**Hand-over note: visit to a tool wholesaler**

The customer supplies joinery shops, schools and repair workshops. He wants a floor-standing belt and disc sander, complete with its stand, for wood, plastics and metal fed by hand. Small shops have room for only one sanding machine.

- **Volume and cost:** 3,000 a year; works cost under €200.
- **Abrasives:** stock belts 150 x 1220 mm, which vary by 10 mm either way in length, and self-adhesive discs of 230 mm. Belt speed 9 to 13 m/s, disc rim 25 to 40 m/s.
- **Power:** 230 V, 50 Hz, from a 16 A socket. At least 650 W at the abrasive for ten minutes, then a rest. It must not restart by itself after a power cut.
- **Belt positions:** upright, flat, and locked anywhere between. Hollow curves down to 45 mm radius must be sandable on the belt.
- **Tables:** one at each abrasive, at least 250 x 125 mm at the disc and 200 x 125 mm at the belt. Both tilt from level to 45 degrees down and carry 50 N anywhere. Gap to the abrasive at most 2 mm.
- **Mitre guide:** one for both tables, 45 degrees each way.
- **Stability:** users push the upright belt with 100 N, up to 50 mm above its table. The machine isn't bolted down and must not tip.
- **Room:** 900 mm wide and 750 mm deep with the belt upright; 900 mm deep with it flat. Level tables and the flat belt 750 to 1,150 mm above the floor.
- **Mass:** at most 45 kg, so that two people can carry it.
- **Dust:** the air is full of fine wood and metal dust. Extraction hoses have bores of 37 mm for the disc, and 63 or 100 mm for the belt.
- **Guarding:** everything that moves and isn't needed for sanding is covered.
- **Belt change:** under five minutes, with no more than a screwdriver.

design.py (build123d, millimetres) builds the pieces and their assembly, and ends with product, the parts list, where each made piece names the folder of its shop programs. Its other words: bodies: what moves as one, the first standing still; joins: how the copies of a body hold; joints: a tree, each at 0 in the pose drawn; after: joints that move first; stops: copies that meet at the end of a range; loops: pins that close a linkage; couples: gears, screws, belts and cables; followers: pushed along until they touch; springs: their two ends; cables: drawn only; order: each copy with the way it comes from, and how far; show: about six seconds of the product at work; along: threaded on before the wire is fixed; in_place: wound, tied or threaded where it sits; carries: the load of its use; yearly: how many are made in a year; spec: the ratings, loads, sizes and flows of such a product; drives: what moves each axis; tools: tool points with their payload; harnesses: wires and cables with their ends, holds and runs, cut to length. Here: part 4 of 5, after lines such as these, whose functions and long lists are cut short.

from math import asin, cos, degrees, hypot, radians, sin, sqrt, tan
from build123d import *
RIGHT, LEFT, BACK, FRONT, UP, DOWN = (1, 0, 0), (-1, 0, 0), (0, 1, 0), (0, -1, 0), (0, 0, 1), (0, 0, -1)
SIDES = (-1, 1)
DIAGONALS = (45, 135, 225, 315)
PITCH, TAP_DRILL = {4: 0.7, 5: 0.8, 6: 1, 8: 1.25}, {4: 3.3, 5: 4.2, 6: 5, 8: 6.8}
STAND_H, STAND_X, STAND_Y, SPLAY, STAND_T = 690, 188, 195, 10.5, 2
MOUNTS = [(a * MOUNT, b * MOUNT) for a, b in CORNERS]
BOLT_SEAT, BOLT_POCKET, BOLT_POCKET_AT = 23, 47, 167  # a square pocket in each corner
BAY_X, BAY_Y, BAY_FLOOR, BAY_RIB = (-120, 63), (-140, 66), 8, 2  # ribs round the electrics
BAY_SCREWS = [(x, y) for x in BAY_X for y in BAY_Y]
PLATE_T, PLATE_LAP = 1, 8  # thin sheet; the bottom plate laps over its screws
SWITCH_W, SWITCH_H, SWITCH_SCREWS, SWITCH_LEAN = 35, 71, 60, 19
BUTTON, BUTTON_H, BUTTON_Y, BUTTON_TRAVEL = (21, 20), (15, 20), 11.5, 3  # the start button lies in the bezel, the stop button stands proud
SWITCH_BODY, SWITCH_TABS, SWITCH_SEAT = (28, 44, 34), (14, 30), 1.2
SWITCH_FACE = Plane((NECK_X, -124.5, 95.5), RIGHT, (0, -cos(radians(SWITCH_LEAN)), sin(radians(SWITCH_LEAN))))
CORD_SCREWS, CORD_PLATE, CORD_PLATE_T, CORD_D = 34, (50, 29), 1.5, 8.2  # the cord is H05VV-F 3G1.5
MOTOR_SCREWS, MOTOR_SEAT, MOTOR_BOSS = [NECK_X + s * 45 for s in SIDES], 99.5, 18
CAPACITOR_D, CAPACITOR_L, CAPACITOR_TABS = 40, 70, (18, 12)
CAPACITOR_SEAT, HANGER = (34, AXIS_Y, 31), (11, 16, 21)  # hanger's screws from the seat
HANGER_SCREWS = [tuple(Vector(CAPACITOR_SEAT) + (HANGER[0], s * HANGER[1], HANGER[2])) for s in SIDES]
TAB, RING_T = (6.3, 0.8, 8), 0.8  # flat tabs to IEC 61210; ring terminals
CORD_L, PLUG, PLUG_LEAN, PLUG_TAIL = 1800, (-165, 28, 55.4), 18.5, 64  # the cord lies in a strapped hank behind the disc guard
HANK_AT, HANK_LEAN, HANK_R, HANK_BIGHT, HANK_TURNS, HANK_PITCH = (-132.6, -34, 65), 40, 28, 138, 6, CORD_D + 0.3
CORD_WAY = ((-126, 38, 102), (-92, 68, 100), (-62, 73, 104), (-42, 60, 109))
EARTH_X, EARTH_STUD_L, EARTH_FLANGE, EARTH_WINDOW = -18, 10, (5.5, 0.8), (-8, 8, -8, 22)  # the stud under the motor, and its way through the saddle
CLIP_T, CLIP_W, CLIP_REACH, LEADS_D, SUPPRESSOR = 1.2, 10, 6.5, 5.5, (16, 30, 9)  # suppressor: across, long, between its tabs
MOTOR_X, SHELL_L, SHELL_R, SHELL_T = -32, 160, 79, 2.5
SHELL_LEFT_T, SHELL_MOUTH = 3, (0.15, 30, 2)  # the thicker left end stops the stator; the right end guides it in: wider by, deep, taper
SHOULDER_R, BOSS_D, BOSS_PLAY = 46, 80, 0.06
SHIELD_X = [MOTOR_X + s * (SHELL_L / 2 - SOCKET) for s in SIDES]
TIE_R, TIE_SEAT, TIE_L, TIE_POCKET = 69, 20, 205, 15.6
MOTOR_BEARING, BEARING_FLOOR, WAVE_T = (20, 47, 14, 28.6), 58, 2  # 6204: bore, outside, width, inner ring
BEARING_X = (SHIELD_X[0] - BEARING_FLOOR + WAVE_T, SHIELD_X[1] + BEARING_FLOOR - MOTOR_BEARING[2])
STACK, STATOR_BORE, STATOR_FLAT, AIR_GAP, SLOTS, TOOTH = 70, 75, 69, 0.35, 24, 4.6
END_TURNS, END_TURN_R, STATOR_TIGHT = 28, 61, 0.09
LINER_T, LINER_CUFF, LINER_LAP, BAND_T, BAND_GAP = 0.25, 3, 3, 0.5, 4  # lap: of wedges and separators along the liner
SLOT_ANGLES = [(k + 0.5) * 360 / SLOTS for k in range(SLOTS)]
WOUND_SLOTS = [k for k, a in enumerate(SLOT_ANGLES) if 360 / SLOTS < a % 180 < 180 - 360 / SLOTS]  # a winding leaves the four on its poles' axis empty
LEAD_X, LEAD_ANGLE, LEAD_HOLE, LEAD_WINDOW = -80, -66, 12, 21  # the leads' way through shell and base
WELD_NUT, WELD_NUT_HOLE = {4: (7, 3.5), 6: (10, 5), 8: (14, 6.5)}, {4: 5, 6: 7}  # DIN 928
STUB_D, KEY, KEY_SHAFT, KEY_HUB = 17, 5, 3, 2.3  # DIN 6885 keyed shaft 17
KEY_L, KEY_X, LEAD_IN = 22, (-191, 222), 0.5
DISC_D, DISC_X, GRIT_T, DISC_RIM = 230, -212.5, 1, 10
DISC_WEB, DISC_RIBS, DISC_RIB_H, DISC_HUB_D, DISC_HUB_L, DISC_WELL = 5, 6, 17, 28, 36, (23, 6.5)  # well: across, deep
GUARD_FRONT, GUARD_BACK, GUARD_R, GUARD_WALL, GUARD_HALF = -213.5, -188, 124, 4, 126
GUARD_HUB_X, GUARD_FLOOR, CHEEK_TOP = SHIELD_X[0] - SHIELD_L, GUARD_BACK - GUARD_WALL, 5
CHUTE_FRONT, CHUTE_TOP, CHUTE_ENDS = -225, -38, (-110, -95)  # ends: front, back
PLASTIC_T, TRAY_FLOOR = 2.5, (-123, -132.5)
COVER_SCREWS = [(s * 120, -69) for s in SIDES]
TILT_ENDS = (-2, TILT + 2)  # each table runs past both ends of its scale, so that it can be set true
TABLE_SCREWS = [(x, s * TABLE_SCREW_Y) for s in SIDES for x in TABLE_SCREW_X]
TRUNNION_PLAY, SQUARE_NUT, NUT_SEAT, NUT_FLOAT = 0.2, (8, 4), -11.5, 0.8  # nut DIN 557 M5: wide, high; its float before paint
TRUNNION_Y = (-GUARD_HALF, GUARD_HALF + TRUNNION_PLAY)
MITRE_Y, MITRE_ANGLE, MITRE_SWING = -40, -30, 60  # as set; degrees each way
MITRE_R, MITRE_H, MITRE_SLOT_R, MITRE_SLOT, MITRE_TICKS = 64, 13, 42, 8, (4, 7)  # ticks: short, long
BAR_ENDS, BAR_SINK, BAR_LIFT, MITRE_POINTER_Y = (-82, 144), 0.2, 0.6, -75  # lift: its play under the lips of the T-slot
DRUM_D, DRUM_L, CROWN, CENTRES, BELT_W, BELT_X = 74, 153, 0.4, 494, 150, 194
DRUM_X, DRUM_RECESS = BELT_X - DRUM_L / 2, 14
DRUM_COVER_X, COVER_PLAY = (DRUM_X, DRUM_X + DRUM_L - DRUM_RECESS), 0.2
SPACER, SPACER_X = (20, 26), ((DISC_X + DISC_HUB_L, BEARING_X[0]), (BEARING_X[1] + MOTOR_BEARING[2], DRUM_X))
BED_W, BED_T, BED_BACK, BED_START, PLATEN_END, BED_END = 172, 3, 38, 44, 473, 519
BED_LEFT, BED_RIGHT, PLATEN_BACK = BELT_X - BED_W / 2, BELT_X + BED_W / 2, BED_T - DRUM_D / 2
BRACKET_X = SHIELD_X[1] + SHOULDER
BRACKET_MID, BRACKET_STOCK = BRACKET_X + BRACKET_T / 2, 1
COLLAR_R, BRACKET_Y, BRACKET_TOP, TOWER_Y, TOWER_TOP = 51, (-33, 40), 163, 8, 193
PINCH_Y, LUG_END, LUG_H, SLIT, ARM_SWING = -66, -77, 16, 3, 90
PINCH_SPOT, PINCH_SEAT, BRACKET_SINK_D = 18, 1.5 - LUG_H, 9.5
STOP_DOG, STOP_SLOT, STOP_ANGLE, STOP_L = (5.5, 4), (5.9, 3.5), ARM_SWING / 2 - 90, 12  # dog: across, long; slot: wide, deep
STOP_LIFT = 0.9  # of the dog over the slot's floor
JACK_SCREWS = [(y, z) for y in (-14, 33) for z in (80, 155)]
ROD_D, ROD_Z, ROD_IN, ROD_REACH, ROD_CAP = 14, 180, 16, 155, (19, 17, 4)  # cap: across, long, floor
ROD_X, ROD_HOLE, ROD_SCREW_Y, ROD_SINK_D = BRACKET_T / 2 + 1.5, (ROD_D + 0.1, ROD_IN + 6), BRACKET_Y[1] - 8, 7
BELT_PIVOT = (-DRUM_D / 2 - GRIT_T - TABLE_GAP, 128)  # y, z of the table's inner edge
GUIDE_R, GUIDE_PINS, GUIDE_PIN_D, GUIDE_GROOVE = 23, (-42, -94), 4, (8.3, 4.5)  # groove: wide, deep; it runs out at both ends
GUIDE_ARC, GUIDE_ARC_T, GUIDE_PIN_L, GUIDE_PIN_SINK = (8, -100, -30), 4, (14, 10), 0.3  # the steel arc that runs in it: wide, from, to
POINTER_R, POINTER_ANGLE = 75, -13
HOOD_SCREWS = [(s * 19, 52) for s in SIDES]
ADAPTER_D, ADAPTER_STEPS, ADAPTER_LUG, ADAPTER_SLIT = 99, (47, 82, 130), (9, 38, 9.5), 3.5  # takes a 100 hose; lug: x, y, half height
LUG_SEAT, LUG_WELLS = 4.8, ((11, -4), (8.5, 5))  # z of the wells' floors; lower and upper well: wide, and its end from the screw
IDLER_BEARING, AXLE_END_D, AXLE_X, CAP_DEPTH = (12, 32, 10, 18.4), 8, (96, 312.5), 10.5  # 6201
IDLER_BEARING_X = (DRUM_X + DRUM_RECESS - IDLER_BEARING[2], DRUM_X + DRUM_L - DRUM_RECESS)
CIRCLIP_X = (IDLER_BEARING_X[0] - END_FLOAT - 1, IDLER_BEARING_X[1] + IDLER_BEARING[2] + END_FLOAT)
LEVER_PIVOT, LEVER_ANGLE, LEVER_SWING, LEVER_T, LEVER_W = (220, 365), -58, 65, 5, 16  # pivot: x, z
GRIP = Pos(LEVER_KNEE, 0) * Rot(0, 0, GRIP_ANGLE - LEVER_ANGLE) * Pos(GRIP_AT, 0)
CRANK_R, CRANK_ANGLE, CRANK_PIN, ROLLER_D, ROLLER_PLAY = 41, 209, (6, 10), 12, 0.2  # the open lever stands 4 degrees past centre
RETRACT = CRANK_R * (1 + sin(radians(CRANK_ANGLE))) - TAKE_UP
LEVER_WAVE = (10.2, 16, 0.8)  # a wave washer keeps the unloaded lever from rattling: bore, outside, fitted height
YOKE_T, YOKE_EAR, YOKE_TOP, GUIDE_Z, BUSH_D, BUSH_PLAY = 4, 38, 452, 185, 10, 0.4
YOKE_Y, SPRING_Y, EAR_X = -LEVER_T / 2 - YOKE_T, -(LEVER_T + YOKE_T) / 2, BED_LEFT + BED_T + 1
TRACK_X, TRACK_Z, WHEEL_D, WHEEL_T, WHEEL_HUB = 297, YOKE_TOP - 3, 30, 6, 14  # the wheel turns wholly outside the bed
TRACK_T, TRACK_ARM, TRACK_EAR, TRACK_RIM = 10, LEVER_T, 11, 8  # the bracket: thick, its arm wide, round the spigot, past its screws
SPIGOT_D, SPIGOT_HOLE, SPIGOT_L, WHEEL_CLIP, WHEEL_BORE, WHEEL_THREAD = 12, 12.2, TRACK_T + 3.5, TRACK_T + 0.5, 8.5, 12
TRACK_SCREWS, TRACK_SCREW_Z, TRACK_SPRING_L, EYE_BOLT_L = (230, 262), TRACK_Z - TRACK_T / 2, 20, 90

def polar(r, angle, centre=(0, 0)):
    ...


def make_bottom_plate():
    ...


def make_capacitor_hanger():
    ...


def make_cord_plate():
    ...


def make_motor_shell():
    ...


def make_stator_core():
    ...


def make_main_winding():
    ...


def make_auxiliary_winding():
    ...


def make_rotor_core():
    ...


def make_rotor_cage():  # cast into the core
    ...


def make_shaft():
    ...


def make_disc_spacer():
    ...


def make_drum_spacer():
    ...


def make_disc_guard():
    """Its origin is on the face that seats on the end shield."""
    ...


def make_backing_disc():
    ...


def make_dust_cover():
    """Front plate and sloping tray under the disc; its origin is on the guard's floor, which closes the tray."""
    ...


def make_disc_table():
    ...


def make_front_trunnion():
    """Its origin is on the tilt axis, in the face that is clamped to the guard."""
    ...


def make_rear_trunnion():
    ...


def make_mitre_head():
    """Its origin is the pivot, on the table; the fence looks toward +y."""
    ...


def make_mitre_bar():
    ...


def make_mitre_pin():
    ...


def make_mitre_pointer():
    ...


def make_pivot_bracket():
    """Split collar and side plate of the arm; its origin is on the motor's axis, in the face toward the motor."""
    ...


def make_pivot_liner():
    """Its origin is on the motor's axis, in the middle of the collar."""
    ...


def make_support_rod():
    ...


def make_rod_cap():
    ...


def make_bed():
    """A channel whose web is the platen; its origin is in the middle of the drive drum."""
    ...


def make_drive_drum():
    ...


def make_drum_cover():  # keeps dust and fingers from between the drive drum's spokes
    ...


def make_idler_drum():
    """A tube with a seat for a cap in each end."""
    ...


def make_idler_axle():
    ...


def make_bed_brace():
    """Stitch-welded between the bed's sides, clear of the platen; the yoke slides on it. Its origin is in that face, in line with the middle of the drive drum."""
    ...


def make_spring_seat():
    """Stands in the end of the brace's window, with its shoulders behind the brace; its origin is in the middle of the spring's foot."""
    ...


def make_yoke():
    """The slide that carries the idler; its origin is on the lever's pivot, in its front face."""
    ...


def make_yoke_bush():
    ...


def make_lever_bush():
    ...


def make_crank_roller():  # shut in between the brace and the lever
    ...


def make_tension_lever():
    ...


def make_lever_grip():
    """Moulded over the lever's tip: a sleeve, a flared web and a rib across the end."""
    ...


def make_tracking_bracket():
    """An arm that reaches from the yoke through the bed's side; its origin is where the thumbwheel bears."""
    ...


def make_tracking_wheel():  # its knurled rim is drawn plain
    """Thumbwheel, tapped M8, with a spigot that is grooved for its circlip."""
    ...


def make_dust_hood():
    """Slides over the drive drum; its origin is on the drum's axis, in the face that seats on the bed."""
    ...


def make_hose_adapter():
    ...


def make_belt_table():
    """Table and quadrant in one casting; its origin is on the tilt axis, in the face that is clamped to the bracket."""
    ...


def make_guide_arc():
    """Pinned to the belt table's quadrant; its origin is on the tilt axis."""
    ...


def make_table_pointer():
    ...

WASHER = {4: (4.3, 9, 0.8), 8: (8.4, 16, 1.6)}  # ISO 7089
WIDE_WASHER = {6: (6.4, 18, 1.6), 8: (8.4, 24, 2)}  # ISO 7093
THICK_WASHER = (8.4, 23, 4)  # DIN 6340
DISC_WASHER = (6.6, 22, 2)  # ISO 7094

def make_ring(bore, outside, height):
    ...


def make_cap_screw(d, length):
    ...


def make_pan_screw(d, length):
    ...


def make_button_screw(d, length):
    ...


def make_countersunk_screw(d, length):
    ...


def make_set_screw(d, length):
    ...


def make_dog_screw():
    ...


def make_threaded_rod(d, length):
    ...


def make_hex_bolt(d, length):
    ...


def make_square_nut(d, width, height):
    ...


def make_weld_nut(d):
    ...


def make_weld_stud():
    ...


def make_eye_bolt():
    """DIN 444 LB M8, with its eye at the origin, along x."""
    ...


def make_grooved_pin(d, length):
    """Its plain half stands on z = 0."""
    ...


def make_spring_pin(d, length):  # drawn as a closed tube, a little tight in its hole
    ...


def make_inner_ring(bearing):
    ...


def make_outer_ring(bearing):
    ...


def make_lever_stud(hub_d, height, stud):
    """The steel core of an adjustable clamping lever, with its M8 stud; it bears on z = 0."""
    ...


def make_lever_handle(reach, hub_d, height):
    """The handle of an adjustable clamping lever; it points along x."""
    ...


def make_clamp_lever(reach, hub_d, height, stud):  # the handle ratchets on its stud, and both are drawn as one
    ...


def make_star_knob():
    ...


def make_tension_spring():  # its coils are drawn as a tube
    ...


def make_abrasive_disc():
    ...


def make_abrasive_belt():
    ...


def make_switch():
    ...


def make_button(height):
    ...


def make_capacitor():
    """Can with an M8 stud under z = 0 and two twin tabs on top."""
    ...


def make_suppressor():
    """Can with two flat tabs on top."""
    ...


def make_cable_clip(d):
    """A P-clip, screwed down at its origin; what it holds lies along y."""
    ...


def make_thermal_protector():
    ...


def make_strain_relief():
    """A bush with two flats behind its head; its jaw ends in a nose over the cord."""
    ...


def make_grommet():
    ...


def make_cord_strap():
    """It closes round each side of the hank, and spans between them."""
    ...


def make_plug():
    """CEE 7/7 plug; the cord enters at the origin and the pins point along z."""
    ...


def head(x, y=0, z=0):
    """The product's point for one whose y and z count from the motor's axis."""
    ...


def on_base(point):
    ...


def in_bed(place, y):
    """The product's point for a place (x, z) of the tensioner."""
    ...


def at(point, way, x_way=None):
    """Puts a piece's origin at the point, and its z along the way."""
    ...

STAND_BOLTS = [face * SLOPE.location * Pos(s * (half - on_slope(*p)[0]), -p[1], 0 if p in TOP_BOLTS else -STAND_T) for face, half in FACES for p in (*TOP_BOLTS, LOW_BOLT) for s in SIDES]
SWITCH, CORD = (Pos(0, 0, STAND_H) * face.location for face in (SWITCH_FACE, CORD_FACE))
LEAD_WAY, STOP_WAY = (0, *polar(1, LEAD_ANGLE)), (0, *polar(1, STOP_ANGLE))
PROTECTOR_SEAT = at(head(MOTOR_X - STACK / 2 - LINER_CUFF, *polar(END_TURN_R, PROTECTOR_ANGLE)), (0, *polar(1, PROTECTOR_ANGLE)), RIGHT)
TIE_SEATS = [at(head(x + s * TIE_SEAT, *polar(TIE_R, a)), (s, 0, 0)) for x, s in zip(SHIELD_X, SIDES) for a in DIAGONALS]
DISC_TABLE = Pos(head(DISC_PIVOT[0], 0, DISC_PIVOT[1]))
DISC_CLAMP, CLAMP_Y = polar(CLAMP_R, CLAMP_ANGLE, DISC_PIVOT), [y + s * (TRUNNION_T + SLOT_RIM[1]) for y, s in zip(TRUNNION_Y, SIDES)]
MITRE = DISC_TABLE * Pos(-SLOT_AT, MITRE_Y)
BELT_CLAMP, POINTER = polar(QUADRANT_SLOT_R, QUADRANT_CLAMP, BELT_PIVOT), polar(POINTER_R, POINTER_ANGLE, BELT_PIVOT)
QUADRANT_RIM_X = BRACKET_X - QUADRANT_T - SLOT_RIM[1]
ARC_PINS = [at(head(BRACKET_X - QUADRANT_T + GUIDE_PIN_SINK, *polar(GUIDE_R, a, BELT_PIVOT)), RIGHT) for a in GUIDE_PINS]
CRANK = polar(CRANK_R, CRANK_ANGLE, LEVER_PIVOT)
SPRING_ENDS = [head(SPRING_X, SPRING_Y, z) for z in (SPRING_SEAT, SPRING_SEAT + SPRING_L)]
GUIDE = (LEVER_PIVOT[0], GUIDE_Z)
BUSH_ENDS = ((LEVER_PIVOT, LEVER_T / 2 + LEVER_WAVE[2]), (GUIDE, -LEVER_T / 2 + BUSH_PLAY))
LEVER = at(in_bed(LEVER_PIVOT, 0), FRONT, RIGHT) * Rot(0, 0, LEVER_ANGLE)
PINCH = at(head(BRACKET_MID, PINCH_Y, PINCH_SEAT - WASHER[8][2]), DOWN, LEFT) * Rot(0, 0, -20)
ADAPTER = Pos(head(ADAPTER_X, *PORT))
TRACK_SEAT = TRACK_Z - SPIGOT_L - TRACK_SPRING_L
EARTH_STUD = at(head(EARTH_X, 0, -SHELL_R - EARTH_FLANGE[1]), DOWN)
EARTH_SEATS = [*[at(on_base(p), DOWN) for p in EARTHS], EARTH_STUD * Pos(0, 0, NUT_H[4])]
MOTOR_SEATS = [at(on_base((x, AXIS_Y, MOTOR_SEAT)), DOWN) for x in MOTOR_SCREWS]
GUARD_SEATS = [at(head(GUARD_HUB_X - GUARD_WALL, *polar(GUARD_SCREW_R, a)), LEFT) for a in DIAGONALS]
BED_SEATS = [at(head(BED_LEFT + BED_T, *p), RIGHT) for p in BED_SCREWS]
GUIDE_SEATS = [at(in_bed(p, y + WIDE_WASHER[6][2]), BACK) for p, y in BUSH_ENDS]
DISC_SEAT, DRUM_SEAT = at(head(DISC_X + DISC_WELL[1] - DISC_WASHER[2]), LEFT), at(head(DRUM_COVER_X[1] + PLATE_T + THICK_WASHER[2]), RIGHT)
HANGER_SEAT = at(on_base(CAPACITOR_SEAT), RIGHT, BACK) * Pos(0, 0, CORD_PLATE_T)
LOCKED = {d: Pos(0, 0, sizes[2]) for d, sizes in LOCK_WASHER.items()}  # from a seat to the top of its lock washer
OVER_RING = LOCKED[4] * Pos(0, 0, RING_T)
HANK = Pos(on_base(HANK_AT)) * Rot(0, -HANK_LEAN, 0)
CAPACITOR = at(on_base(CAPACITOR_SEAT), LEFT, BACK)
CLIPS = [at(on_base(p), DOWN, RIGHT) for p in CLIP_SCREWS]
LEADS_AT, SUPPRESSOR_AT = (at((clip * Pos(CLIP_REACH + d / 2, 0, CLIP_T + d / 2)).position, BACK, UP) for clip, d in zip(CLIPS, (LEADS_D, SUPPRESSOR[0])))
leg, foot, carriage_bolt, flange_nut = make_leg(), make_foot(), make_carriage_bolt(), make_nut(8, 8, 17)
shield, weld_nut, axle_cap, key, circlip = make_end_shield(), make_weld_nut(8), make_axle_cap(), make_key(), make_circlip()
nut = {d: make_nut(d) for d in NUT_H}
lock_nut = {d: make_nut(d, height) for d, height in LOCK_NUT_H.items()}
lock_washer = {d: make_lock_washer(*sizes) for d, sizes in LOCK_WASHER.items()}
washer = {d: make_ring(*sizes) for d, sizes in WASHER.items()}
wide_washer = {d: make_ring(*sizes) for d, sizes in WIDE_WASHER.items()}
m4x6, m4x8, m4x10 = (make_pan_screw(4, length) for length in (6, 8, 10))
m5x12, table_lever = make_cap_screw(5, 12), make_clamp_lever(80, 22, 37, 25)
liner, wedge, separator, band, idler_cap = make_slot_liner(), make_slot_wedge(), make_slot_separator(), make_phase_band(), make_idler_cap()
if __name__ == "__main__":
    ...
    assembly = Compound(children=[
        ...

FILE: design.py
        *[Pos(x, y, STAND_H + BOLT_SEAT + WASHER[8][2]) * make_hex_bolt(8, 40) for x, y in MOUNTS],  # Mounting bolt
        *[at((x, y, STAND_H - 2 * STAND_T), DOWN) * flange_nut for x, y in MOUNTS],  # Mounting nut
        Pos(0, 0, STAND_H + BAY_FLOOR - PLATE_T) * make_bottom_plate(),  # Bottom plate-1
        *[at(on_base((x, y, BAY_FLOOR - PLATE_T)), DOWN) * m4x10 for x, y in BAY_SCREWS],  # Bottom screw
        SWITCH * make_switch(),  # Switch-1
        SWITCH * Pos(0, BUTTON_Y, 1 + BUTTON_TRAVEL) * make_button(BUTTON_H[0]),  # Start button-1
        SWITCH * Pos(0, -BUTTON_Y, 1 + BUTTON_TRAVEL) * make_button(BUTTON_H[1]),  # Stop button-1
        *[SWITCH * Pos(0, s * SWITCH_SCREWS / 2, SWITCH_SEAT) * m4x8 for s in SIDES],  # Switch screw
        CORD * make_cord_plate(),  # Cord plate-1
        *[CORD * Pos(s * CORD_SCREWS / 2, 0, CORD_PLATE_T) * m4x8 for s in SIDES],  # Cord plate screw
        CORD * Pos(0, 0, CORD_PLATE_T) * make_strain_relief(),  # Strain relief-1
        at(on_base(PLUG), BACK, RIGHT) * Rot(0, 0, -PLUG_LEAN) * make_plug(),  # Plug-1
        HANK * make_cord_strap(),  # Cord strap-1
        CAPACITOR * make_capacitor(),  # Capacitor-1
        HANGER_SEAT * lock_washer[8],  # Capacitor washer-1
        HANGER_SEAT * LOCKED[8] * nut[8],  # Capacitor nut-1
        Pos(on_base(CAPACITOR_SEAT)) * make_capacitor_hanger(),  # Capacitor hanger-1
        *[at(on_base(p), DOWN) * Pos(0, 0, CORD_PLATE_T) * m4x10 for p in HANGER_SCREWS],  # Hanger screw
        *[seat * lock_washer[4] for seat in EARTH_SEATS],  # Earth washer
        *[seat * OVER_RING * m4x8 for seat in EARTH_SEATS[:2]],  # Earth screw
        EARTH_STUD * Rot(180, 0, 0) * make_weld_stud(),  # Earth stud-1
        *[place * nut[4] for place in (EARTH_STUD, EARTH_SEATS[2] * OVER_RING)],  # Earth nut
        CLIPS[0] * make_cable_clip(LEADS_D),  # Lead clip-1
        CLIPS[1] * make_cable_clip(SUPPRESSOR[0]),  # Suppressor clip-1
        *[clip * Pos(0, 0, 2 * CLIP_T) * m4x10 for clip in CLIPS],  # Clip screw
        SUPPRESSOR_AT * make_suppressor(),  # Suppressor-1
        Pos(head(MOTOR_X)) * make_motor_shell(),  # Motor shell-1
        *[Pos(head(x, 0, -sqrt((SHELL_R - t) ** 2 - WELD_NUT[8][0] ** 2 / 4))) * weld_nut for x, t in zip(MOTOR_SCREWS, (SHELL_LEFT_T, SHELL_T))],  # Weld nut
        *[seat * lock_washer[8] for seat in MOTOR_SEATS],  # Motor washer
        *[seat * LOCKED[8] * make_cap_screw(8, 20) for seat in MOTOR_SEATS],  # Motor screw
        at(head(LEAD_X, *polar(SHELL_R, LEAD_ANGLE)), LEAD_WAY) * make_grommet(),  # Grommet-1
        Pos(head(MOTOR_X)) * make_stator_core(),  # Stator core-1
        *[Pos(head(MOTOR_X)) * Rot(a, 0, 0) * liner for a in SLOT_ANGLES],  # Slot liner
        Pos(head(MOTOR_X)) * make_main_winding(),  # Main winding-1
        Pos(head(MOTOR_X)) * make_auxiliary_winding(),  # Auxiliary winding-1
        *[Pos(head(MOTOR_X)) * Rot(a, 0, 0) * wedge for a in SLOT_ANGLES],  # Slot wedge
        *[Pos(head(MOTOR_X)) * Rot(SLOT_ANGLES[k], 0, 0) * separator for k in WOUND_SLOTS],  # Slot separator
        *[Pos(head(MOTOR_X + s * (STACK + LINER_CUFF + END_TURNS) / 2)) * band for s in SIDES],  # Phase band
        PROTECTOR_SEAT * make_thermal_protector(),  # Thermal protector-1
        Pos(head(MOTOR_X)) * make_rotor_core(),  # Rotor core-1
        Pos(head(MOTOR_X)) * make_rotor_cage(),  # Rotor cage-1
        Pos(head(0)) * make_shaft(),  # Shaft-1
        *[at(head(x), RIGHT) * make_inner_ring(MOTOR_BEARING) for x in BEARING_X],  # Motor bearing inner ring
        *[at(head(x), RIGHT) * make_outer_ring(MOTOR_BEARING) for x in BEARING_X],  # Motor bearing outer ring
        at(head(BEARING_X[0]), LEFT) * make_ring(39, 46.5, WAVE_T),  # Wave washer-1
        *[at(head(x), UP, way) * shield for x, way in zip(SHIELD_X, (LEFT, RIGHT))],  # End shield
        *[at(head(MOTOR_X + TIE_L / 2, *polar(TIE_R, a)), RIGHT) * make_threaded_rod(5, TIE_L) for a in DIAGONALS],  # Tie rod
        *[seat * lock_washer[5] for seat in TIE_SEATS],  # Tie washer
        *[seat * LOCKED[5] * nut[5] for seat in TIE_SEATS],  # Tie nut
        *[Pos(head(x, 0, STUB_D / 2 - KEY_SHAFT)) * key for x in KEY_X],  # Key
        Pos(head(GUARD_HUB_X)) * make_disc_guard(),  # Disc guard-1
        *[seat * lock_washer[5] for seat in GUARD_SEATS],  # Guard washer
        *[seat * LOCKED[5] * m5x12 for seat in GUARD_SEATS],  # Guard screw
        at(head(SPACER_X[0][0]), RIGHT) * make_disc_spacer(),  # Disc spacer-1
        Pos(head(DISC_X)) * make_backing_disc(),  # Backing disc-1
        at(head(DISC_X + DISC_WELL[1]), LEFT) * make_ring(*DISC_WASHER),  # Disc washer-1
        DISC_SEAT * lock_washer[6],  # Disc lock washer-1
        DISC_SEAT * LOCKED[6] * make_button_screw(6, 16),  # Disc screw-1
        at(head(DISC_X), LEFT) * make_abrasive_disc(),  # Abrasive disc-1
        Pos(head(GUARD_FLOOR)) * make_dust_cover(),  # Dust cover-1
        *[at(head(CHUTE_FRONT - PLASTIC_T, *p), LEFT) * m4x10 for p in COVER_SCREWS],  # Cover screw
        DISC_TABLE * make_disc_table(),  # Disc table-1
        DISC_TABLE * Pos(0, TRUNNION_Y[0]) * make_front_trunnion(),  # Front trunnion-1
        DISC_TABLE * Pos(0, TRUNNION_Y[1]) * make_rear_trunnion(),  # Rear trunnion-1
        *[DISC_TABLE * Pos(x, y, -0.5) * make_countersunk_screw(5, 16) for x, y in TABLE_SCREWS],  # Table screw
        *[DISC_TABLE * at((x, y, NUT_SEAT), DOWN, RIGHT) * make_square_nut(5, *SQUARE_NUT) for x, y in TABLE_SCREWS],  # Table nut
        *[at(head(DISC_CLAMP[0], y, DISC_CLAMP[1]), (0, s, 0)) * wide_washer[8] for y, s in zip(CLAMP_Y, SIDES)],  # Trunnion washer
        *[at(head(DISC_CLAMP[0], y + s * WIDE_WASHER[8][2], DISC_CLAMP[1]), (0, s, 0), DOWN) * Rot(0, 0, a) * table_lever for y, s, a in zip(CLAMP_Y, SIDES, (7, 33))],  # Disc table lever
        MITRE * make_mitre_bar(),  # Mitre bar-1
        MITRE * make_mitre_pin(),  # Mitre pin-1
        MITRE * Rot(0, 0, MITRE_ANGLE) * make_mitre_head(),  # Mitre head-1
        MITRE * Pos(0, -MITRE_SLOT_R, MITRE_H) * wide_washer[6],  # Mitre washer-1
        MITRE * Pos(0, -MITRE_SLOT_R, MITRE_H + WIDE_WASHER[6][2]) * make_star_knob(),  # Mitre knob-1
        MITRE * at((0, MITRE_POINTER_Y, -BAR_SINK), UP, BACK) * make_mitre_pointer(),  # Mitre pointer-1
        MITRE * Pos(0, MITRE_POINTER_Y, PLATE_T - BAR_SINK) * m4x6,  # Mitre pointer screw-1
        Pos(head(BRACKET_X)) * make_pivot_bracket(),  # Pivot bracket-1
        Pos(head(BRACKET_MID)) * make_pivot_liner(),  # Pivot liner-1
        at(head(BRACKET_MID, *polar(BOSS_D / 2 - STOP_SLOT[1] + STOP_LIFT + STOP_L, STOP_ANGLE)), STOP_WAY) * make_dog_screw(),  # Stop screw-1
        at(head(BRACKET_MID, PINCH_Y, PINCH_SEAT), DOWN) * washer[8],  # Pinch washer-1
        PINCH * make_lever_stud(20, 30, 35),  # Pinch screw-1
        PINCH * make_lever_handle(75, 20, 30),  # Pinch lever-1
        at(head(BRACKET_X + ROD_X, BRACKET_Y[1] - ROD_IN, ROD_Z), BACK) * make_support_rod(),  # Support rod-1
        at(head(BRACKET_X + ROD_X, ROD_REACH, ROD_Z), FRONT) * make_rod_cap(),  # Rod cap-1
        at(head(BRACKET_X + ROD_X - ROD_D / 2 - 5.98, ROD_SCREW_Y, ROD_Z), LEFT) * make_set_screw(6, 6),  # Rod set screw-1
        at(head(SPACER_X[1][0]), RIGHT) * make_drum_spacer(),  # Drum spacer-1
        Pos(head(DRUM_X)) * make_drive_drum(),  # Drive drum-1
        *[at(head(x), RIGHT) * make_drum_cover() for x in DRUM_COVER_X],  # Drum cover
        at(head(DRUM_COVER_X[1] + PLATE_T), RIGHT) * make_ring(*THICK_WASHER),  # Drum washer-1
        DRUM_SEAT * lock_washer[8],  # Drum lock washer-1
        DRUM_SEAT * LOCKED[8] * make_cap_screw(8, 20),  # Drum screw-1
        Pos(head(BELT_X)) * make_bed(),  # Bed-1
        *[seat * lock_washer[8] for seat in BED_SEATS],  # Bed washer
        *[seat * LOCKED[8] * make_cap_screw(8, 25) for seat in BED_SEATS],  # Bed screw
        *[at(head(BED_LEFT - 16, *p), LEFT) * make_set_screw(8, 16) for p in JACK_SCREWS],  # Jack screw
        Pos(head(BELT_X, YOKE_Y)) * make_bed_brace(),  # Bed brace-1
        *[at(in_bed(p, YOKE_Y - BED_T), FRONT, RIGHT) * make_weld_nut(6) for p in (LEVER_PIVOT, GUIDE)],  # Guide nut
        Pos(SPRING_ENDS[0]) * make_spring_seat(),  # Spring seat-1
        *[at(head(BED_RIGHT - BED_T, *p), LEFT) * make_weld_nut(4) for p in HOOD_SCREWS],  # Hood nut
        Pos(in_bed(LEVER_PIVOT, YOKE_Y)) * make_yoke(),  # Yoke-1
        at(in_bed(LEVER_PIVOT, YOKE_Y), BACK) * make_lever_bush(),  # Lever bush-1
        at(in_bed(GUIDE, YOKE_Y), BACK) * make_yoke_bush(),  # Yoke bush-1
        at(in_bed(LEVER_PIVOT, LEVER_T / 2), BACK) * make_ring(*LEVER_WAVE),  # Lever wave washer-1
        *[at(in_bed(p, y), BACK) * wide_washer[6] for p, y in BUSH_ENDS],  # Guide washer
        *[seat * lock_washer[6] for seat in GUIDE_SEATS],  # Guide lock washer
        *[seat * LOCKED[6] * make_button_screw(6, 25) for seat in GUIDE_SEATS],  # Guide screw
        LEVER * make_tension_lever(),  # Tension lever-1
        LEVER * GRIP * make_lever_grip(),  # Lever grip-1
        at(in_bed(CRANK, YOKE_Y + ROLLER_PLAY), BACK) * make_grooved_pin(*CRANK_PIN),  # Crank pin-1
        at(in_bed(CRANK, YOKE_Y + ROLLER_PLAY), BACK) * make_crank_roller(),  # Crank roller-1
        Pos(SPRING_ENDS[0]) * make_tension_spring(),  # Tension spring-1
        Pos(head(TRACK_X, 0, TRACK_Z)) * make_tracking_bracket(),  # Tracking bracket-1
        *[at(head(x, TRACK_ARM / 2, TRACK_SCREW_Z), BACK) * make_cap_screw(5, 20) for x in TRACK_SCREWS],  # Bracket screw
        *[at(head(x, YOKE_Y, TRACK_SCREW_Z), FRONT, RIGHT) * lock_nut[5] for x in TRACK_SCREWS],  # Bracket nut
        Pos(head(TRACK_X, 0, TRACK_Z)) * make_tracking_wheel(),  # Tracking wheel-1
        at(head(TRACK_X, 0, TRACK_Z - WHEEL_CLIP), DOWN, RIGHT) * circlip,  # Wheel circlip-1
        Pos(head(TRACK_X, 0, CENTRES)) * make_eye_bolt(),  # Eye bolt-1
        Pos(head(TRACK_X, 0, TRACK_SEAT)) * make_ring(9, 12, TRACK_SPRING_L),  # Tracking spring-1
        at(head(TRACK_X, 0, TRACK_SEAT), DOWN, BACK) * lock_nut[8],  # Tracking lock nut-1
        Pos(head(AXLE_X[0], 0, CENTRES)) * make_idler_axle(),  # Idler axle-1
        Pos(head(DRUM_X, 0, CENTRES)) * make_idler_drum(),  # Idler drum-1
        *[at(head(BELT_X + s * DRUM_L / 2, 0, CENTRES), (-s, 0, 0)) * idler_cap for s in SIDES],  # Idler cap
        *[at(head(x, 0, CENTRES), RIGHT) * make_inner_ring(IDLER_BEARING) for x in IDLER_BEARING_X],  # Idler bearing inner ring
        *[at(head(x, 0, CENTRES), RIGHT) * make_outer_ring(IDLER_BEARING) for x in IDLER_BEARING_X],  # Idler bearing outer ring
        *[at(head(x, 0, CENTRES), RIGHT) * circlip for x in CIRCLIP_X],  # Circlip
        *[at(head(x - s * CAP_DEPTH, 0, CENTRES), (s, 0, 0)) * axle_cap for x, s in zip(AXLE_X, SIDES)],  # Axle cap
        Pos(head(BELT_X)) * make_abrasive_belt(),  # Abrasive belt-1
        Pos(head(BED_RIGHT)) * make_dust_hood(),  # Dust hood-1
        *[at(head(BED_RIGHT + PLASTIC_T, *p), RIGHT) * washer[4] for p in HOOD_SCREWS],  # Hood washer
        *[at(head(BED_RIGHT + PLASTIC_T + WASHER[4][2], *p), RIGHT) * m4x10 for p in HOOD_SCREWS],  # Hood screw
        ADAPTER * make_hose_adapter(),  # Hose adapter-1
        ADAPTER * at((*ADAPTER_LUG[:2], -ADAPTER_LUG[2]), DOWN) * make_pan_screw(5, 25),  # Adapter screw-1
        ADAPTER * Pos(*ADAPTER_LUG[:2], LUG_SEAT) * Rot(0, 0, 90) * nut[5],  # Adapter nut-1
        Pos(head(BRACKET_X, *BELT_PIVOT)) * make_belt_table(),  # Belt table-1
        Pos(head(BRACKET_X, *BELT_PIVOT)) * make_guide_arc(),  # Guide arc-1
        ARC_PINS[0] * make_spring_pin(GUIDE_PIN_D, GUIDE_PIN_L[0]),  # Stop pin-1
        ARC_PINS[1] * make_spring_pin(GUIDE_PIN_D, GUIDE_PIN_L[1]),  # Guide pin-1
        at(head(QUADRANT_RIM_X, *BELT_CLAMP), LEFT) * wide_washer[8],  # Quadrant washer-1
        at(head(QUADRANT_RIM_X - WIDE_WASHER[8][2], *BELT_CLAMP), LEFT, FRONT) * Rot(0, 0, 20) * make_clamp_lever(60, 17, 31, 25),  # Belt table lever-1
        at(head(BRACKET_X, *POINTER), LEFT, (0, *polar(-1, POINTER_ANGLE))) * make_table_pointer(),  # Table pointer-1
        at(head(BRACKET_X - PLATE_T, *POINTER), LEFT) * m4x8,  # Table pointer screw-1
    ])


# ======================================================================== product
def made(material, finish, *names, **more):
    return {name: {"folder": name.lower().replace(" ", "_"), "material": material, "finish": finish, **more} for name in names}


def bought(kind, *names, **more):
    return {name: {"bought": kind, **more} for name in names}


def bearing(number, name, *grams):
    return {f"{name} {ring} ring": {"bought": f"sealed ball bearing {number}-2RS", "finish": "steel", "material": "bearing steel 100Cr6", "grams": g} for ring, g in zip(("inner", "outer"), grams)}


def thread(male, d, z0, z1):
    return [{"male": male, "d": d, "pitch": PITCH[d], "from": [0, 0, z0], "to": [0, 0, z1]}]


def copies(name, count, first=1):
    return [f"{name}-{first + k}" for k in range(count)]


def put(names, way=None, travel=40):
    step = {"put": [names] if isinstance(names, str) else names}
    return {**step, "from": tuple(way), "travel": travel} if way else step


def joint(name, kind, on, point, axis, span=None, **more):
    return {"name": name, "type": kind, "on": on, "moves": name, "at": tuple(point), "axis": tuple(axis), **({"range": span} if span else {}), **more}


def tab(copy, place, sizes, a, b, way):
    """A receptacle on one of a unit's four tabs, which stand along the place's z (way 1) or against it (-1)."""
    tip = Plane(place * Pos(a * sizes[0] / 2, b * sizes[1] / 2, way * TAB[2]))
    return {"on": copy, "by": "spade 6.3", "at": tuple(tip.origin), "out": tuple(tip.z_dir * way), "row": tuple(tip.x_dir), "after": "Earth screw-1", "fitted_in_place": True}


def lead(copy, x, r, angle, out=None):
    """Where a lead leaves a winding's end turns."""
    return {"on": copy, "by": "lead", "at": head(x, *polar(r, angle)), "out": out or (0, *polar(1, angle))}


def earth_ring(copy, seat, out):
    """A ring terminal on the lock washer under an earth screw or nut."""
    return {"on": copy, "by": "ring M4", "at": tuple((seat * LOCKED[4]).position), "out": out, "row": DOWN}


def hank():
    """The cord's way through its straps, with the length of each bight and the points that it is led along."""
    way, straight = ["plug", PLUG_TAIL, "strap 0"], (HANK_BIGHT - radians(180) * HANK_R) / 2
    for k in range(1, 2 * HANK_TURNS):
        bight = [HANK * Pos(*polar(HANK_R, 180 * k + a, (0, -SIDES[k % 2] * straight)), HANK_PITCH * (k - 1 + a / 180) / 2) for a in range(0, 181, 45)]
        way += [HANK_BIGHT, *[tuple(place.position) for place in bight], f"strap {k}"]
    return [*way, CORD_L - PLUG_TAIL - (2 * HANK_TURNS - 1) * HANK_BIGHT, *map(on_base, CORD_WAY)]


def bolt_up(first, count):
    """The steps that fit count carriage bolts and their nuts in each face of the stand."""
    steps = []
    for k in range(4):
        out = Plane(STAND_BOLTS[6 * k]).z_dir
        steps += [put(copies("Carriage bolt", count, 6 * k + first), out, 20), put(copies("Stand nut", count, 6 * k + first), -out, 13)]
    return steps


WHITE, BLACK, PLASTIC, BLACKENED, ZINC, GRIT = "#eceae4 paint", "black paint", "black plastic", "blackened steel", "zinc steel", "#73322e paint"
AMPS, END_TURN_X = 4.8, MOTOR_X - STACK / 2 - END_TURNS
SWITCH_BACK, CAPACITOR_TOP = SWITCH * Pos(0, 0, -SWITCH_BODY[2]), CAPACITOR * Pos(0, 0, CAPACITOR_L)
NVR_SWITCH, PINCH_LEVER = "two-pole no-volt-release switch 230 V 10 A", "adjustable clamping lever 75, M8x35"
LEG_PLATES = [*copies("Foot plate", 2), *copies("Outrigger", 2)]  # in the order of their legs
LEVER_TURN, KNOB_TURN = 90, 180  # degrees that free a clamp
CLAMPS = {"front clamp": LEVER_TURN, "rear clamp": LEVER_TURN, "belt table clamp": LEVER_TURN, "mitre clamp": KNOB_TURN}

product = {
    "name": "Belt and disc sander",
    "yearly": 3000,
    "pieces": {
        **made("steel DC01", BLACK, "Leg", "Foot plate", "Outrigger", "Top front rail", "Top side rail", "Lower front rail", "Lower side rail"),
        **made("steel DC01", ZINC, "Cord plate", "Capacitor hanger", "Mitre pointer", "Table pointer"),
        **made("galvanised steel DX51D", ZINC, "Bottom plate", "Drum cover"),
        **made("mild steel S235", WHITE, "Motor shell", "Bed", "Bed brace", "Spring seat"),
        **made("mild steel S235", ZINC, "Mitre bar", "Yoke", "Tracking bracket", "Guide arc"),
        **made("mild steel S235", BLACKENED, "Tension lever", "Disc spacer", "Drum spacer"),
        **made("free-cutting steel 11SMnPb30", ZINC, "Mitre pin"),
        **made("free-cutting steel 11SMnPb30", BLACKENED, "Support rod"),

        **made("free-cutting steel 11SMnPb30", BLACKENED, "Tracking wheel", threads=thread(False, 8, WHEEL_HUB + WHEEL_T - WHEEL_THREAD, WHEEL_HUB + WHEEL_T)),
        **made("steel C45", "steel", "Shaft"),
        **made("steel C45", BLACKENED, "Idler axle"),
        **made("brass C360", "brass", "Yoke bush", "Lever bush", "Crank roller"),
        **made("phosphor bronze", "bronze", "Pivot liner"),
        **made("aluminium A380", WHITE, "Base", "End shield", "Disc guard"),
        **made("aluminium A380", BLACK, "Disc table", "Belt table", "Front trunnion", "Rear trunnion", "Idler cap"),
        **made("aluminium A380", "aluminium", "Backing disc", "Rotor cage"),
        **made("aluminium A356", BLACK, "Pivot bracket"),
        **made("aluminium 6063-T6", "aluminium", "Drive drum", "Idler drum"),
        **made("electrical steel M800-65A", "steel", "Stator core", "Rotor core"),  # each stack of laminations is one piece
        **made("copper winding", "copper", "Main winding", "Auxiliary winding"),
        **made("polyester film", "white plastic", "Slot liner", "Slot wedge", "Slot separator", "Phase band"),
        **made("ABS", PLASTIC, "Dust cover", "Dust hood", "Mitre head"),
        **made("PP", PLASTIC, "Hose adapter", "Axle cap", "Lever grip"),
        **made("rubber", "black rubber", "Foot", "Rod cap"),
        **bought("abrasive belt 150 x 1220, 80 grit", "Abrasive belt", finish=GRIT, material="fabric", grams=190),
        **bought("self-adhesive abrasive disc 230, 80 grit", "Abrasive disc", finish=GRIT, material="card", grams=30),
        **bearing(6204, "Motor bearing", 36, 70),
        **bearing(6201, "Idler bearing", 11, 26),
        **bought("wave spring washer 39 x 46.5 x 0.5, 3.5 high when free", "Wave washer", finish=BLACKENED, material="spring steel", grams=2),  # drawn as a ring of its fitted height
        **bought("wave spring washer 10.2 x 16 x 0.2, 1.3 high when free", "Lever wave washer", finish=BLACKENED, material="spring steel", grams=0.2),  # drawn likewise
        **bought("circlip DIN 471 12 x 1", "Circlip", "Wheel circlip", finish=BLACKENED, material="spring steel", grams=0.5, flexible=True),
        **bought("parallel key DIN 6885 A 5 x 5 x 22", "Key", finish="steel", material="steel C45", grams=4),
        **bought("compression spring 3.2 x 28.2, 135 free length, 5.5 N/mm, ends ground", "Tension spring", finish=BLACKENED, material="spring steel", grams=70),
        **bought("compression spring 1.5 x 12, 26 free length, 10 N/mm", "Tracking spring", finish=BLACKENED, material="spring steel", grams=3),  # drawn as a tube
        **bought("eye bolt DIN 444 LB M8x90", "Eye bolt", finish=BLACKENED, material="steel", grams=42, threads=thread(True, 8, -14, -EYE_BOLT_L)),
        **bought("adjustable clamping lever 80, M8x25", "Disc table lever", finish=PLASTIC, material="PA6-GF30", grams=65, threads=thread(True, 8, 0, -25)),
        **bought(PINCH_LEVER, "Pinch screw", finish=BLACKENED, material="steel", grams=34, threads=thread(True, 8, 0, -35)),
        **bought(PINCH_LEVER, "Pinch lever", finish=PLASTIC, material="PA6-GF30", grams=20),
        **bought("adjustable clamping lever 60, M8x25", "Belt table lever", finish=PLASTIC, material="PA6-GF30", grams=42, threads=thread(True, 8, 0, -25)),
        **bought("star knob 25, M6x20", "Mitre knob", finish=PLASTIC, material="PA6", grams=11, threads=thread(True, 6, 0, -20)),
        **bought(NVR_SWITCH, "Switch", finish=PLASTIC, material="PA6 V0", grams=70),
        **bought(NVR_SWITCH, "Start button", finish="#12a066 plastic", material="PA6 V0", grams=3),
        **bought(NVR_SWITCH, "Stop button", finish="#c8353a plastic", material="PA6 V0", grams=4),
        **bought("motor run capacitor 20 uF 450 V, M8 stud", "Capacitor", finish="white plastic", material="PP V0", grams=105, threads=thread(True, 8, 0, -12)),
        **bought("interference suppression capacitor X2 0.22 uF 275 V, with flat tabs", "Suppressor", finish="#d9b93a plastic", material="PBT-GF30 V0", grams=9),
        **bought("nylon P-clip 5.5", "Lead clip", finish="white plastic", material="PA6", grams=0.6),
        **bought("nylon P-clip 16", "Suppressor clip", finish="white plastic", material="PA6", grams=1.1),
        **bought("self-holding bimetal thermal protector 130 C, 250 V 10 A, sleeved", "Thermal protector", finish="white plastic", material="PBT-GF30 V0", grams=2),
        **bought("snap-in strain relief bush for a round cord of 7.6 to 9.1, double-D hole 16 x 14.2", "Strain relief", finish=PLASTIC, material="PA6", grams=3),
        **bought("moulded plug CEE 7/7, 250 V 16 A, on its cord", "Plug", finish=PLASTIC, material="PVC", grams=45),
        **bought("hook-and-loop cable tie 12 x 300", "Cord strap", finish=PLASTIC, material="fabric", grams=2),
        **bought("rubber grommet 6 x 12", "Grommet", finish="black rubber", material="rubber", grams=1),
        **bought("carriage bolt M8x16, short square neck", "Carriage bolt", finish=BLACKENED, material="steel", grams=11, threads=thread(True, 8, -3.5, -16)),
        **bought("square weld nut DIN 928 M8", "Weld nut", finish="steel", material="mild steel S235", grams=7, threads=thread(False, 8, 0, WELD_NUT[8][1])),
        **bought("square weld nut DIN 928 M6", "Guide nut", finish="steel", material="mild steel S235", grams=3, threads=thread(False, 6, 0, WELD_NUT[6][1])),
        **bought("square weld nut DIN 928 M4", "Hood nut", finish=WHITE, material="mild steel S235", grams=1, threads=thread(False, 4, 0, WELD_NUT[4][1])),
        **bought("square nut DIN 557 M5", "Table nut", finish=BLACKENED, material="steel", grams=1.4, threads=thread(False, 5, 0, SQUARE_NUT[1])),
        **bought("weld stud ISO 13918 PT M4x10", "Earth stud", finish="copper", material="mild steel S235", grams=1, threads=thread(True, 4, 0, EARTH_FLANGE[1] - EARTH_STUD_L)),
        **bought("serrated flange nut DIN 6923 M8", "Stand nut", "Mounting nut", finish=BLACKENED, material="steel", grams=7, threads=thread(False, 8, 0, 8)),
        **bought("wide washer ISO 7093 M6", "Guide washer", "Mitre washer", finish=BLACKENED, material="steel", grams=3),
        **bought("wide washer ISO 7093 M8", "Trunnion washer", "Quadrant washer", finish=BLACKENED, material="steel", grams=6),
        **bought("extra large washer ISO 7094 M6", "Disc washer", finish=ZINC, material="steel", grams=5),
        **bought("hardened washer DIN 6340 M8", "Drum washer", finish=BLACKENED, material="steel C45", grams=11),
        **bought("serrated lock washer DIN 6798 M4", "Earth washer", finish=ZINC, material="spring steel", grams=0.15),
        **bought("serrated lock washer DIN 6798 M5", "Tie washer", "Guard washer", finish=BLACKENED, material="spring steel", grams=0.25),
        **bought("serrated lock washer DIN 6798 M6", "Disc lock washer", "Guide lock washer", finish=ZINC, material="spring steel", grams=0.3),
        **bought("serrated lock washer DIN 6798 M8", "Motor washer", "Capacitor washer", "Drum lock washer", "Bed washer", finish=ZINC, material="spring steel", grams=0.7),
        **bought("ISO4017 M8x40", "Mounting bolt", finish=BLACKENED),
        **bought("ISO4762 M5x12", "Guard screw"),
        **bought("ISO4762 M5x20", "Bracket screw"),
        **bought("ROD M5x205", "Tie rod", finish=BLACKENED),
        **bought("dog-point set screw ISO 4028 M8x12, with locking patch", "Stop screw", finish=BLACKENED, material="steel", grams=3, threads=thread(True, 8, 0, STOP_DOG[1] - STOP_L)),
        **bought("ISO7380 M6x25", "Guide screw"),
        **bought("ISO4762 M8x20", "Motor screw", "Drum screw"),
        **bought("ISO4762 M8x25", "Bed screw", finish=ZINC),
        **bought("ISO10642 M5x16", "Table screw", finish=BLACKENED),
        **bought("button head screw M6x16, left-hand thread", "Disc screw", finish=BLACKENED, material="steel", grams=5, threads=thread(True, 6, 0, -16)),
        **bought("ISO7045 M4x6", "Mitre pointer screw"),
        **bought("ISO7045 M4x8", "Switch screw", "Cord plate screw", "Table pointer screw", finish=BLACKENED),
        **bought("ISO7045 M4x8", "Earth screw", finish=ZINC),
        **bought("ISO7045 M4x10", "Bottom screw", "Hanger screw", "Clip screw", "Cover screw", "Hood screw", finish=BLACKENED),
        **bought("ISO7045 M5x25", "Adapter screw", finish=BLACKENED),
        **bought("ISO7045 M6x20", "Foot screw", finish=BLACKENED),
        **bought("ISO4026 M6x6", "Rod set screw", finish=ZINC),
        **bought("ISO4026 M8x16", "Jack screw", finish=ZINC),
        **bought("half-length grooved pin ISO 8745 6x10", "Crank pin", finish=BLACKENED, material="steel", grams=2.2),
        **bought("spring pin ISO 8752 4x14", "Stop pin", finish=BLACKENED, material="spring steel", grams=0.8),
        **bought("spring pin ISO 8752 4x10", "Guide pin", finish=BLACKENED, material="spring steel", grams=0.6),
        **bought("ISO4032 M5", "Tie nut", "Adapter nut", finish=BLACKENED),
        **bought("ISO4032 M4", "Earth nut", finish=ZINC),
        **bought("ISO4032 M8", "Capacitor nut"),
        **bought("ISO7040 M5", "Bracket nut"),
        **bought("ISO7040 M6", "Foot nut", finish=BLACKENED),
        **bought("ISO7040 M8", "Tracking lock nut", finish=BLACKENED),
        **bought("ISO7089 M4", "Hood washer", finish=BLACKENED),
        **bought("ISO7089 M8", "Mounting washer", "Pinch washer", finish=BLACKENED),
    },
    "bodies": {
        "frame": ["Base-1"],
        "spindle": ["Shaft-1", "Rotor core-1", "Rotor cage-1", *copies("Motor bearing inner ring", 2), *copies("Key", 2), "Disc spacer-1", "Drum spacer-1",
                    "Backing disc-1", "Disc washer-1", "Disc lock washer-1", "Disc screw-1", "Abrasive disc-1", "Drive drum-1", *copies("Drum cover", 2), "Drum washer-1",
                    "Drum lock washer-1", "Drum screw-1"],
        "start": ["Start button-1"],
        "stop": ["Stop button-1"],
        "disc table": ["Disc table-1", "Front trunnion-1", "Rear trunnion-1", *copies("Table screw", 4), *copies("Table nut", 4)],
        "front clamp": ["Disc table lever-1"],
        "rear clamp": ["Disc table lever-2"],
        "mitre slide": ["Mitre bar-1", "Mitre pin-1", "Mitre washer-1", "Mitre pointer-1", "Mitre pointer screw-1"],
        "mitre head": ["Mitre head-1"],
        "mitre clamp": ["Mitre knob-1"],
        "arm": ["Pivot bracket-1", "Pivot liner-1", "Stop screw-1", "Pinch washer-1", "Support rod-1", "Rod cap-1", "Rod set screw-1", "Bed-1", *copies("Bed screw", 4), *copies("Jack screw", 4),
                *copies("Bed washer", 4), "Bed brace-1", *copies("Hood nut", 2), *copies("Guide lock washer", 2),
                *copies("Guide nut", 2), "Spring seat-1", "Lever bush-1", "Yoke bush-1", "Lever wave washer-1", *copies("Guide washer", 2), *copies("Guide screw", 2), "Tension spring-1",
                "Abrasive belt-1", "Dust hood-1", *copies("Hood washer", 2), *copies("Hood screw", 2), "Hose adapter-1", "Adapter screw-1", "Adapter nut-1",
                "Quadrant washer-1", "Table pointer-1", "Table pointer screw-1"],
        "arm clamp": ["Pinch screw-1"],
        "clamp handle": ["Pinch lever-1"],
        "belt table": ["Belt table-1", "Guide arc-1", "Stop pin-1", "Guide pin-1"],
        "belt table clamp": ["Belt table lever-1"],
        "tension lever": ["Tension lever-1", "Lever grip-1", "Crank pin-1", "Crank roller-1"],
        "yoke": ["Yoke-1", "Tracking bracket-1", *copies("Bracket screw", 2), *copies("Bracket nut", 2)],
        "tracking wheel": ["Tracking wheel-1", "Wheel circlip-1"],
        "eye bolt": ["Eye bolt-1", "Tracking lock nut-1", "Tracking spring-1"],
        "axle": ["Idler axle-1", *copies("Idler bearing inner ring", 2), *copies("Circlip", 2), *copies("Axle cap", 2)],
        "idler": ["Idler drum-1", *copies("Idler cap", 2), *copies("Idler bearing outer ring", 2)],
    },
    "joins": [
        *[[plate, leg, "weld"] for plate, leg in zip(LEG_PLATES, copies("Leg", 4))],
        *[[copy, "Motor shell-1", "weld"] for copy in (*copies("Weld nut", 2), "Earth stud-1")],
        *[[copy, "Bed-1", "weld"] for copy in ("Bed brace-1", *copies("Hood nut", 2))],
        *[[copy, "Bed brace-1", "weld"] for copy in ("Spring seat-1", *copies("Guide nut", 2))],
        ["Stator core-1", "Motor shell-1", "press"],
        # films, coils and protector are wedged and laced in, and the stator's varnish bonds them
        *[[film, "Stator core-1", "glue"] for film in (*copies("Slot liner", SLOTS), *copies("Slot wedge", SLOTS))],
        *[[coils, film, "glue"] for coils in ("Main winding-1", "Auxiliary winding-1") for film in ("Slot liner-3", *copies("Phase band", 2))],
        *[[film, f"Slot liner-{k + 1}", "glue"] for film, k in zip(copies("Slot separator", len(WOUND_SLOTS)), WOUND_SLOTS)],
        ["Thermal protector-1", "Main winding-1", "glue"],
        ["Rotor cage-1", "Rotor core-1", "overmould"],  # die-cast into the core
        ["Rotor core-1", "Shaft-1", "press"],
        *[[ring, "Shaft-1", "press"] for ring in copies("Motor bearing inner ring", 2)],
        *[[cap, "Idler drum-1", "press"] for cap in copies("Idler cap", 2)],
        *[[ring, cap, "press"] for ring, cap in zip(copies("Idler bearing outer ring", 2), copies("Idler cap", 2))],
        *[[cap, "Idler axle-1", "press"] for cap in copies("Axle cap", 2)],
        *[[pin, copy, "press"] for pin in ("Stop pin-1", "Guide pin-1") for copy in ("Belt table-1", "Guide arc-1")],
        ["Abrasive disc-1", "Backing disc-1", "glue"],
        ["Mitre pin-1", "Mitre bar-1", "press"],
        ["Rod cap-1", "Support rod-1", "press"],
        ["Lever grip-1", "Tension lever-1", "overmould"],
        ["Crank pin-1", "Tension lever-1", "press"],
        ["Hose adapter-1", "Dust hood-1", "clamp"],
        ["Suppressor clip-1", "Suppressor-1", "clamp"],
        ["Strain relief-1", "Cord plate-1", "snap"],
        *[[copy, "Base-1", "rests"] for copy in ("Plug-1", "Cord strap-1")],
    ],
    "joints": [
        joint("spindle", "hinge", "frame", head(MOTOR_X), RIGHT),
        # the buttons spring back, and the switch's coil holds its contacts
        *[joint(name, "slide", "frame", (SWITCH * Pos(0, s * BUTTON_Y, 8)).position, -SWITCH_FACE.z_dir, [0, BUTTON_TRAVEL], holds_by=[button, "Switch-1"])
          for name, button, s in (("start", "Start button-1", 1), ("stop", "Stop button-1", -1))],
        # the range of each of the five clamps ends where it has freed its piece; it can be screwed right out
        *[joint(name, "screw", "frame", head(DISC_CLAMP[0], s * GUARD_HALF, DISC_CLAMP[1]), (0, s, 0), [0, LEVER_TURN], pitch=PITCH[8]) for name, s in (("front clamp", -1), ("rear clamp", 1))],
        joint("disc table", "hinge", "frame", DISC_TABLE.position, FRONT, TILT_ENDS, after={"front clamp": LEVER_TURN, "rear clamp": LEVER_TURN}, holds_by=["Front trunnion-1", "Disc guard-1"]),
        joint("mitre slide", "slide", "disc table", MITRE.position, BACK, [-250, 280], comes_out=True),
        joint("mitre clamp", "screw", "mitre slide", (MITRE * Pos(0, -MITRE_SLOT_R)).position, UP, [0, KNOB_TURN], pitch=PITCH[6]),
        joint("mitre head", "hinge", "mitre slide", MITRE.position, UP, [-MITRE_SWING - MITRE_ANGLE, MITRE_SWING - MITRE_ANGLE], after={"mitre clamp": KNOB_TURN}, holds_by=["Mitre washer-1", "Mitre head-1"]),
        joint("arm", "hinge", "frame", head(BRACKET_MID), LEFT, [0, ARM_SWING], after={"clamp handle": -LEVER_TURN, "arm clamp": LEVER_TURN}, holds_by=["Pivot liner-1", "End shield-2"]),
        joint("arm clamp", "screw", "arm", head(BRACKET_MID, PINCH_Y), DOWN, [0, LEVER_TURN], pitch=PITCH[8], after={"clamp handle": -LEVER_TURN}),
        # the handle is lifted off its teeth and set back on its screw, to clear the motor; the lift is left out
        joint("clamp handle", "hinge", "arm clamp", PINCH.position, DOWN, [-LEVER_TURN, 0], holds_by=["Pinch lever-1", "Pinch screw-1"]),
        joint("belt table clamp", "screw", "arm", head(BRACKET_X, *BELT_CLAMP), LEFT, [0, LEVER_TURN], pitch=PITCH[8]),
        joint("belt table", "hinge", "arm", head(BRACKET_X, *BELT_PIVOT), RIGHT, TILT_ENDS, after={"belt table clamp": LEVER_TURN}, holds_by=["Belt table-1", "Pivot bracket-1"]),
        # at 0 the taut belt stops the sprung yoke; without a belt it goes on by TAKE_UP to the ends of its slots
        joint("tension lever", "hinge", "arm", LEVER.position, FRONT, [0, LEVER_SWING], holds_by=["Crank roller-1", "Yoke-1"]),
        joint("yoke", "slide", "arm", in_bed(GUIDE, YOKE_Y), UP, [-RETRACT, 0]),
        # a turn each way is what tracking takes; the wheel has no stops there
        joint("tracking wheel", "hinge", "yoke", head(TRACK_X, 0, TRACK_Z), UP, [-360, 360], holds_by=["Tracking wheel-1", "Tracking spring-1"]),
        joint("eye bolt", "slide", "yoke", head(TRACK_X, 0, TRACK_Z), UP, [-PITCH[8], PITCH[8]]),
        joint("axle", "hinge", "yoke", head(EAR_X + YOKE_T / 2, 0, CENTRES), FRONT, [-0.4, 0.4]),
        joint("idler", "hinge", "axle", head(BELT_X, 0, CENTRES), RIGHT),
    ],
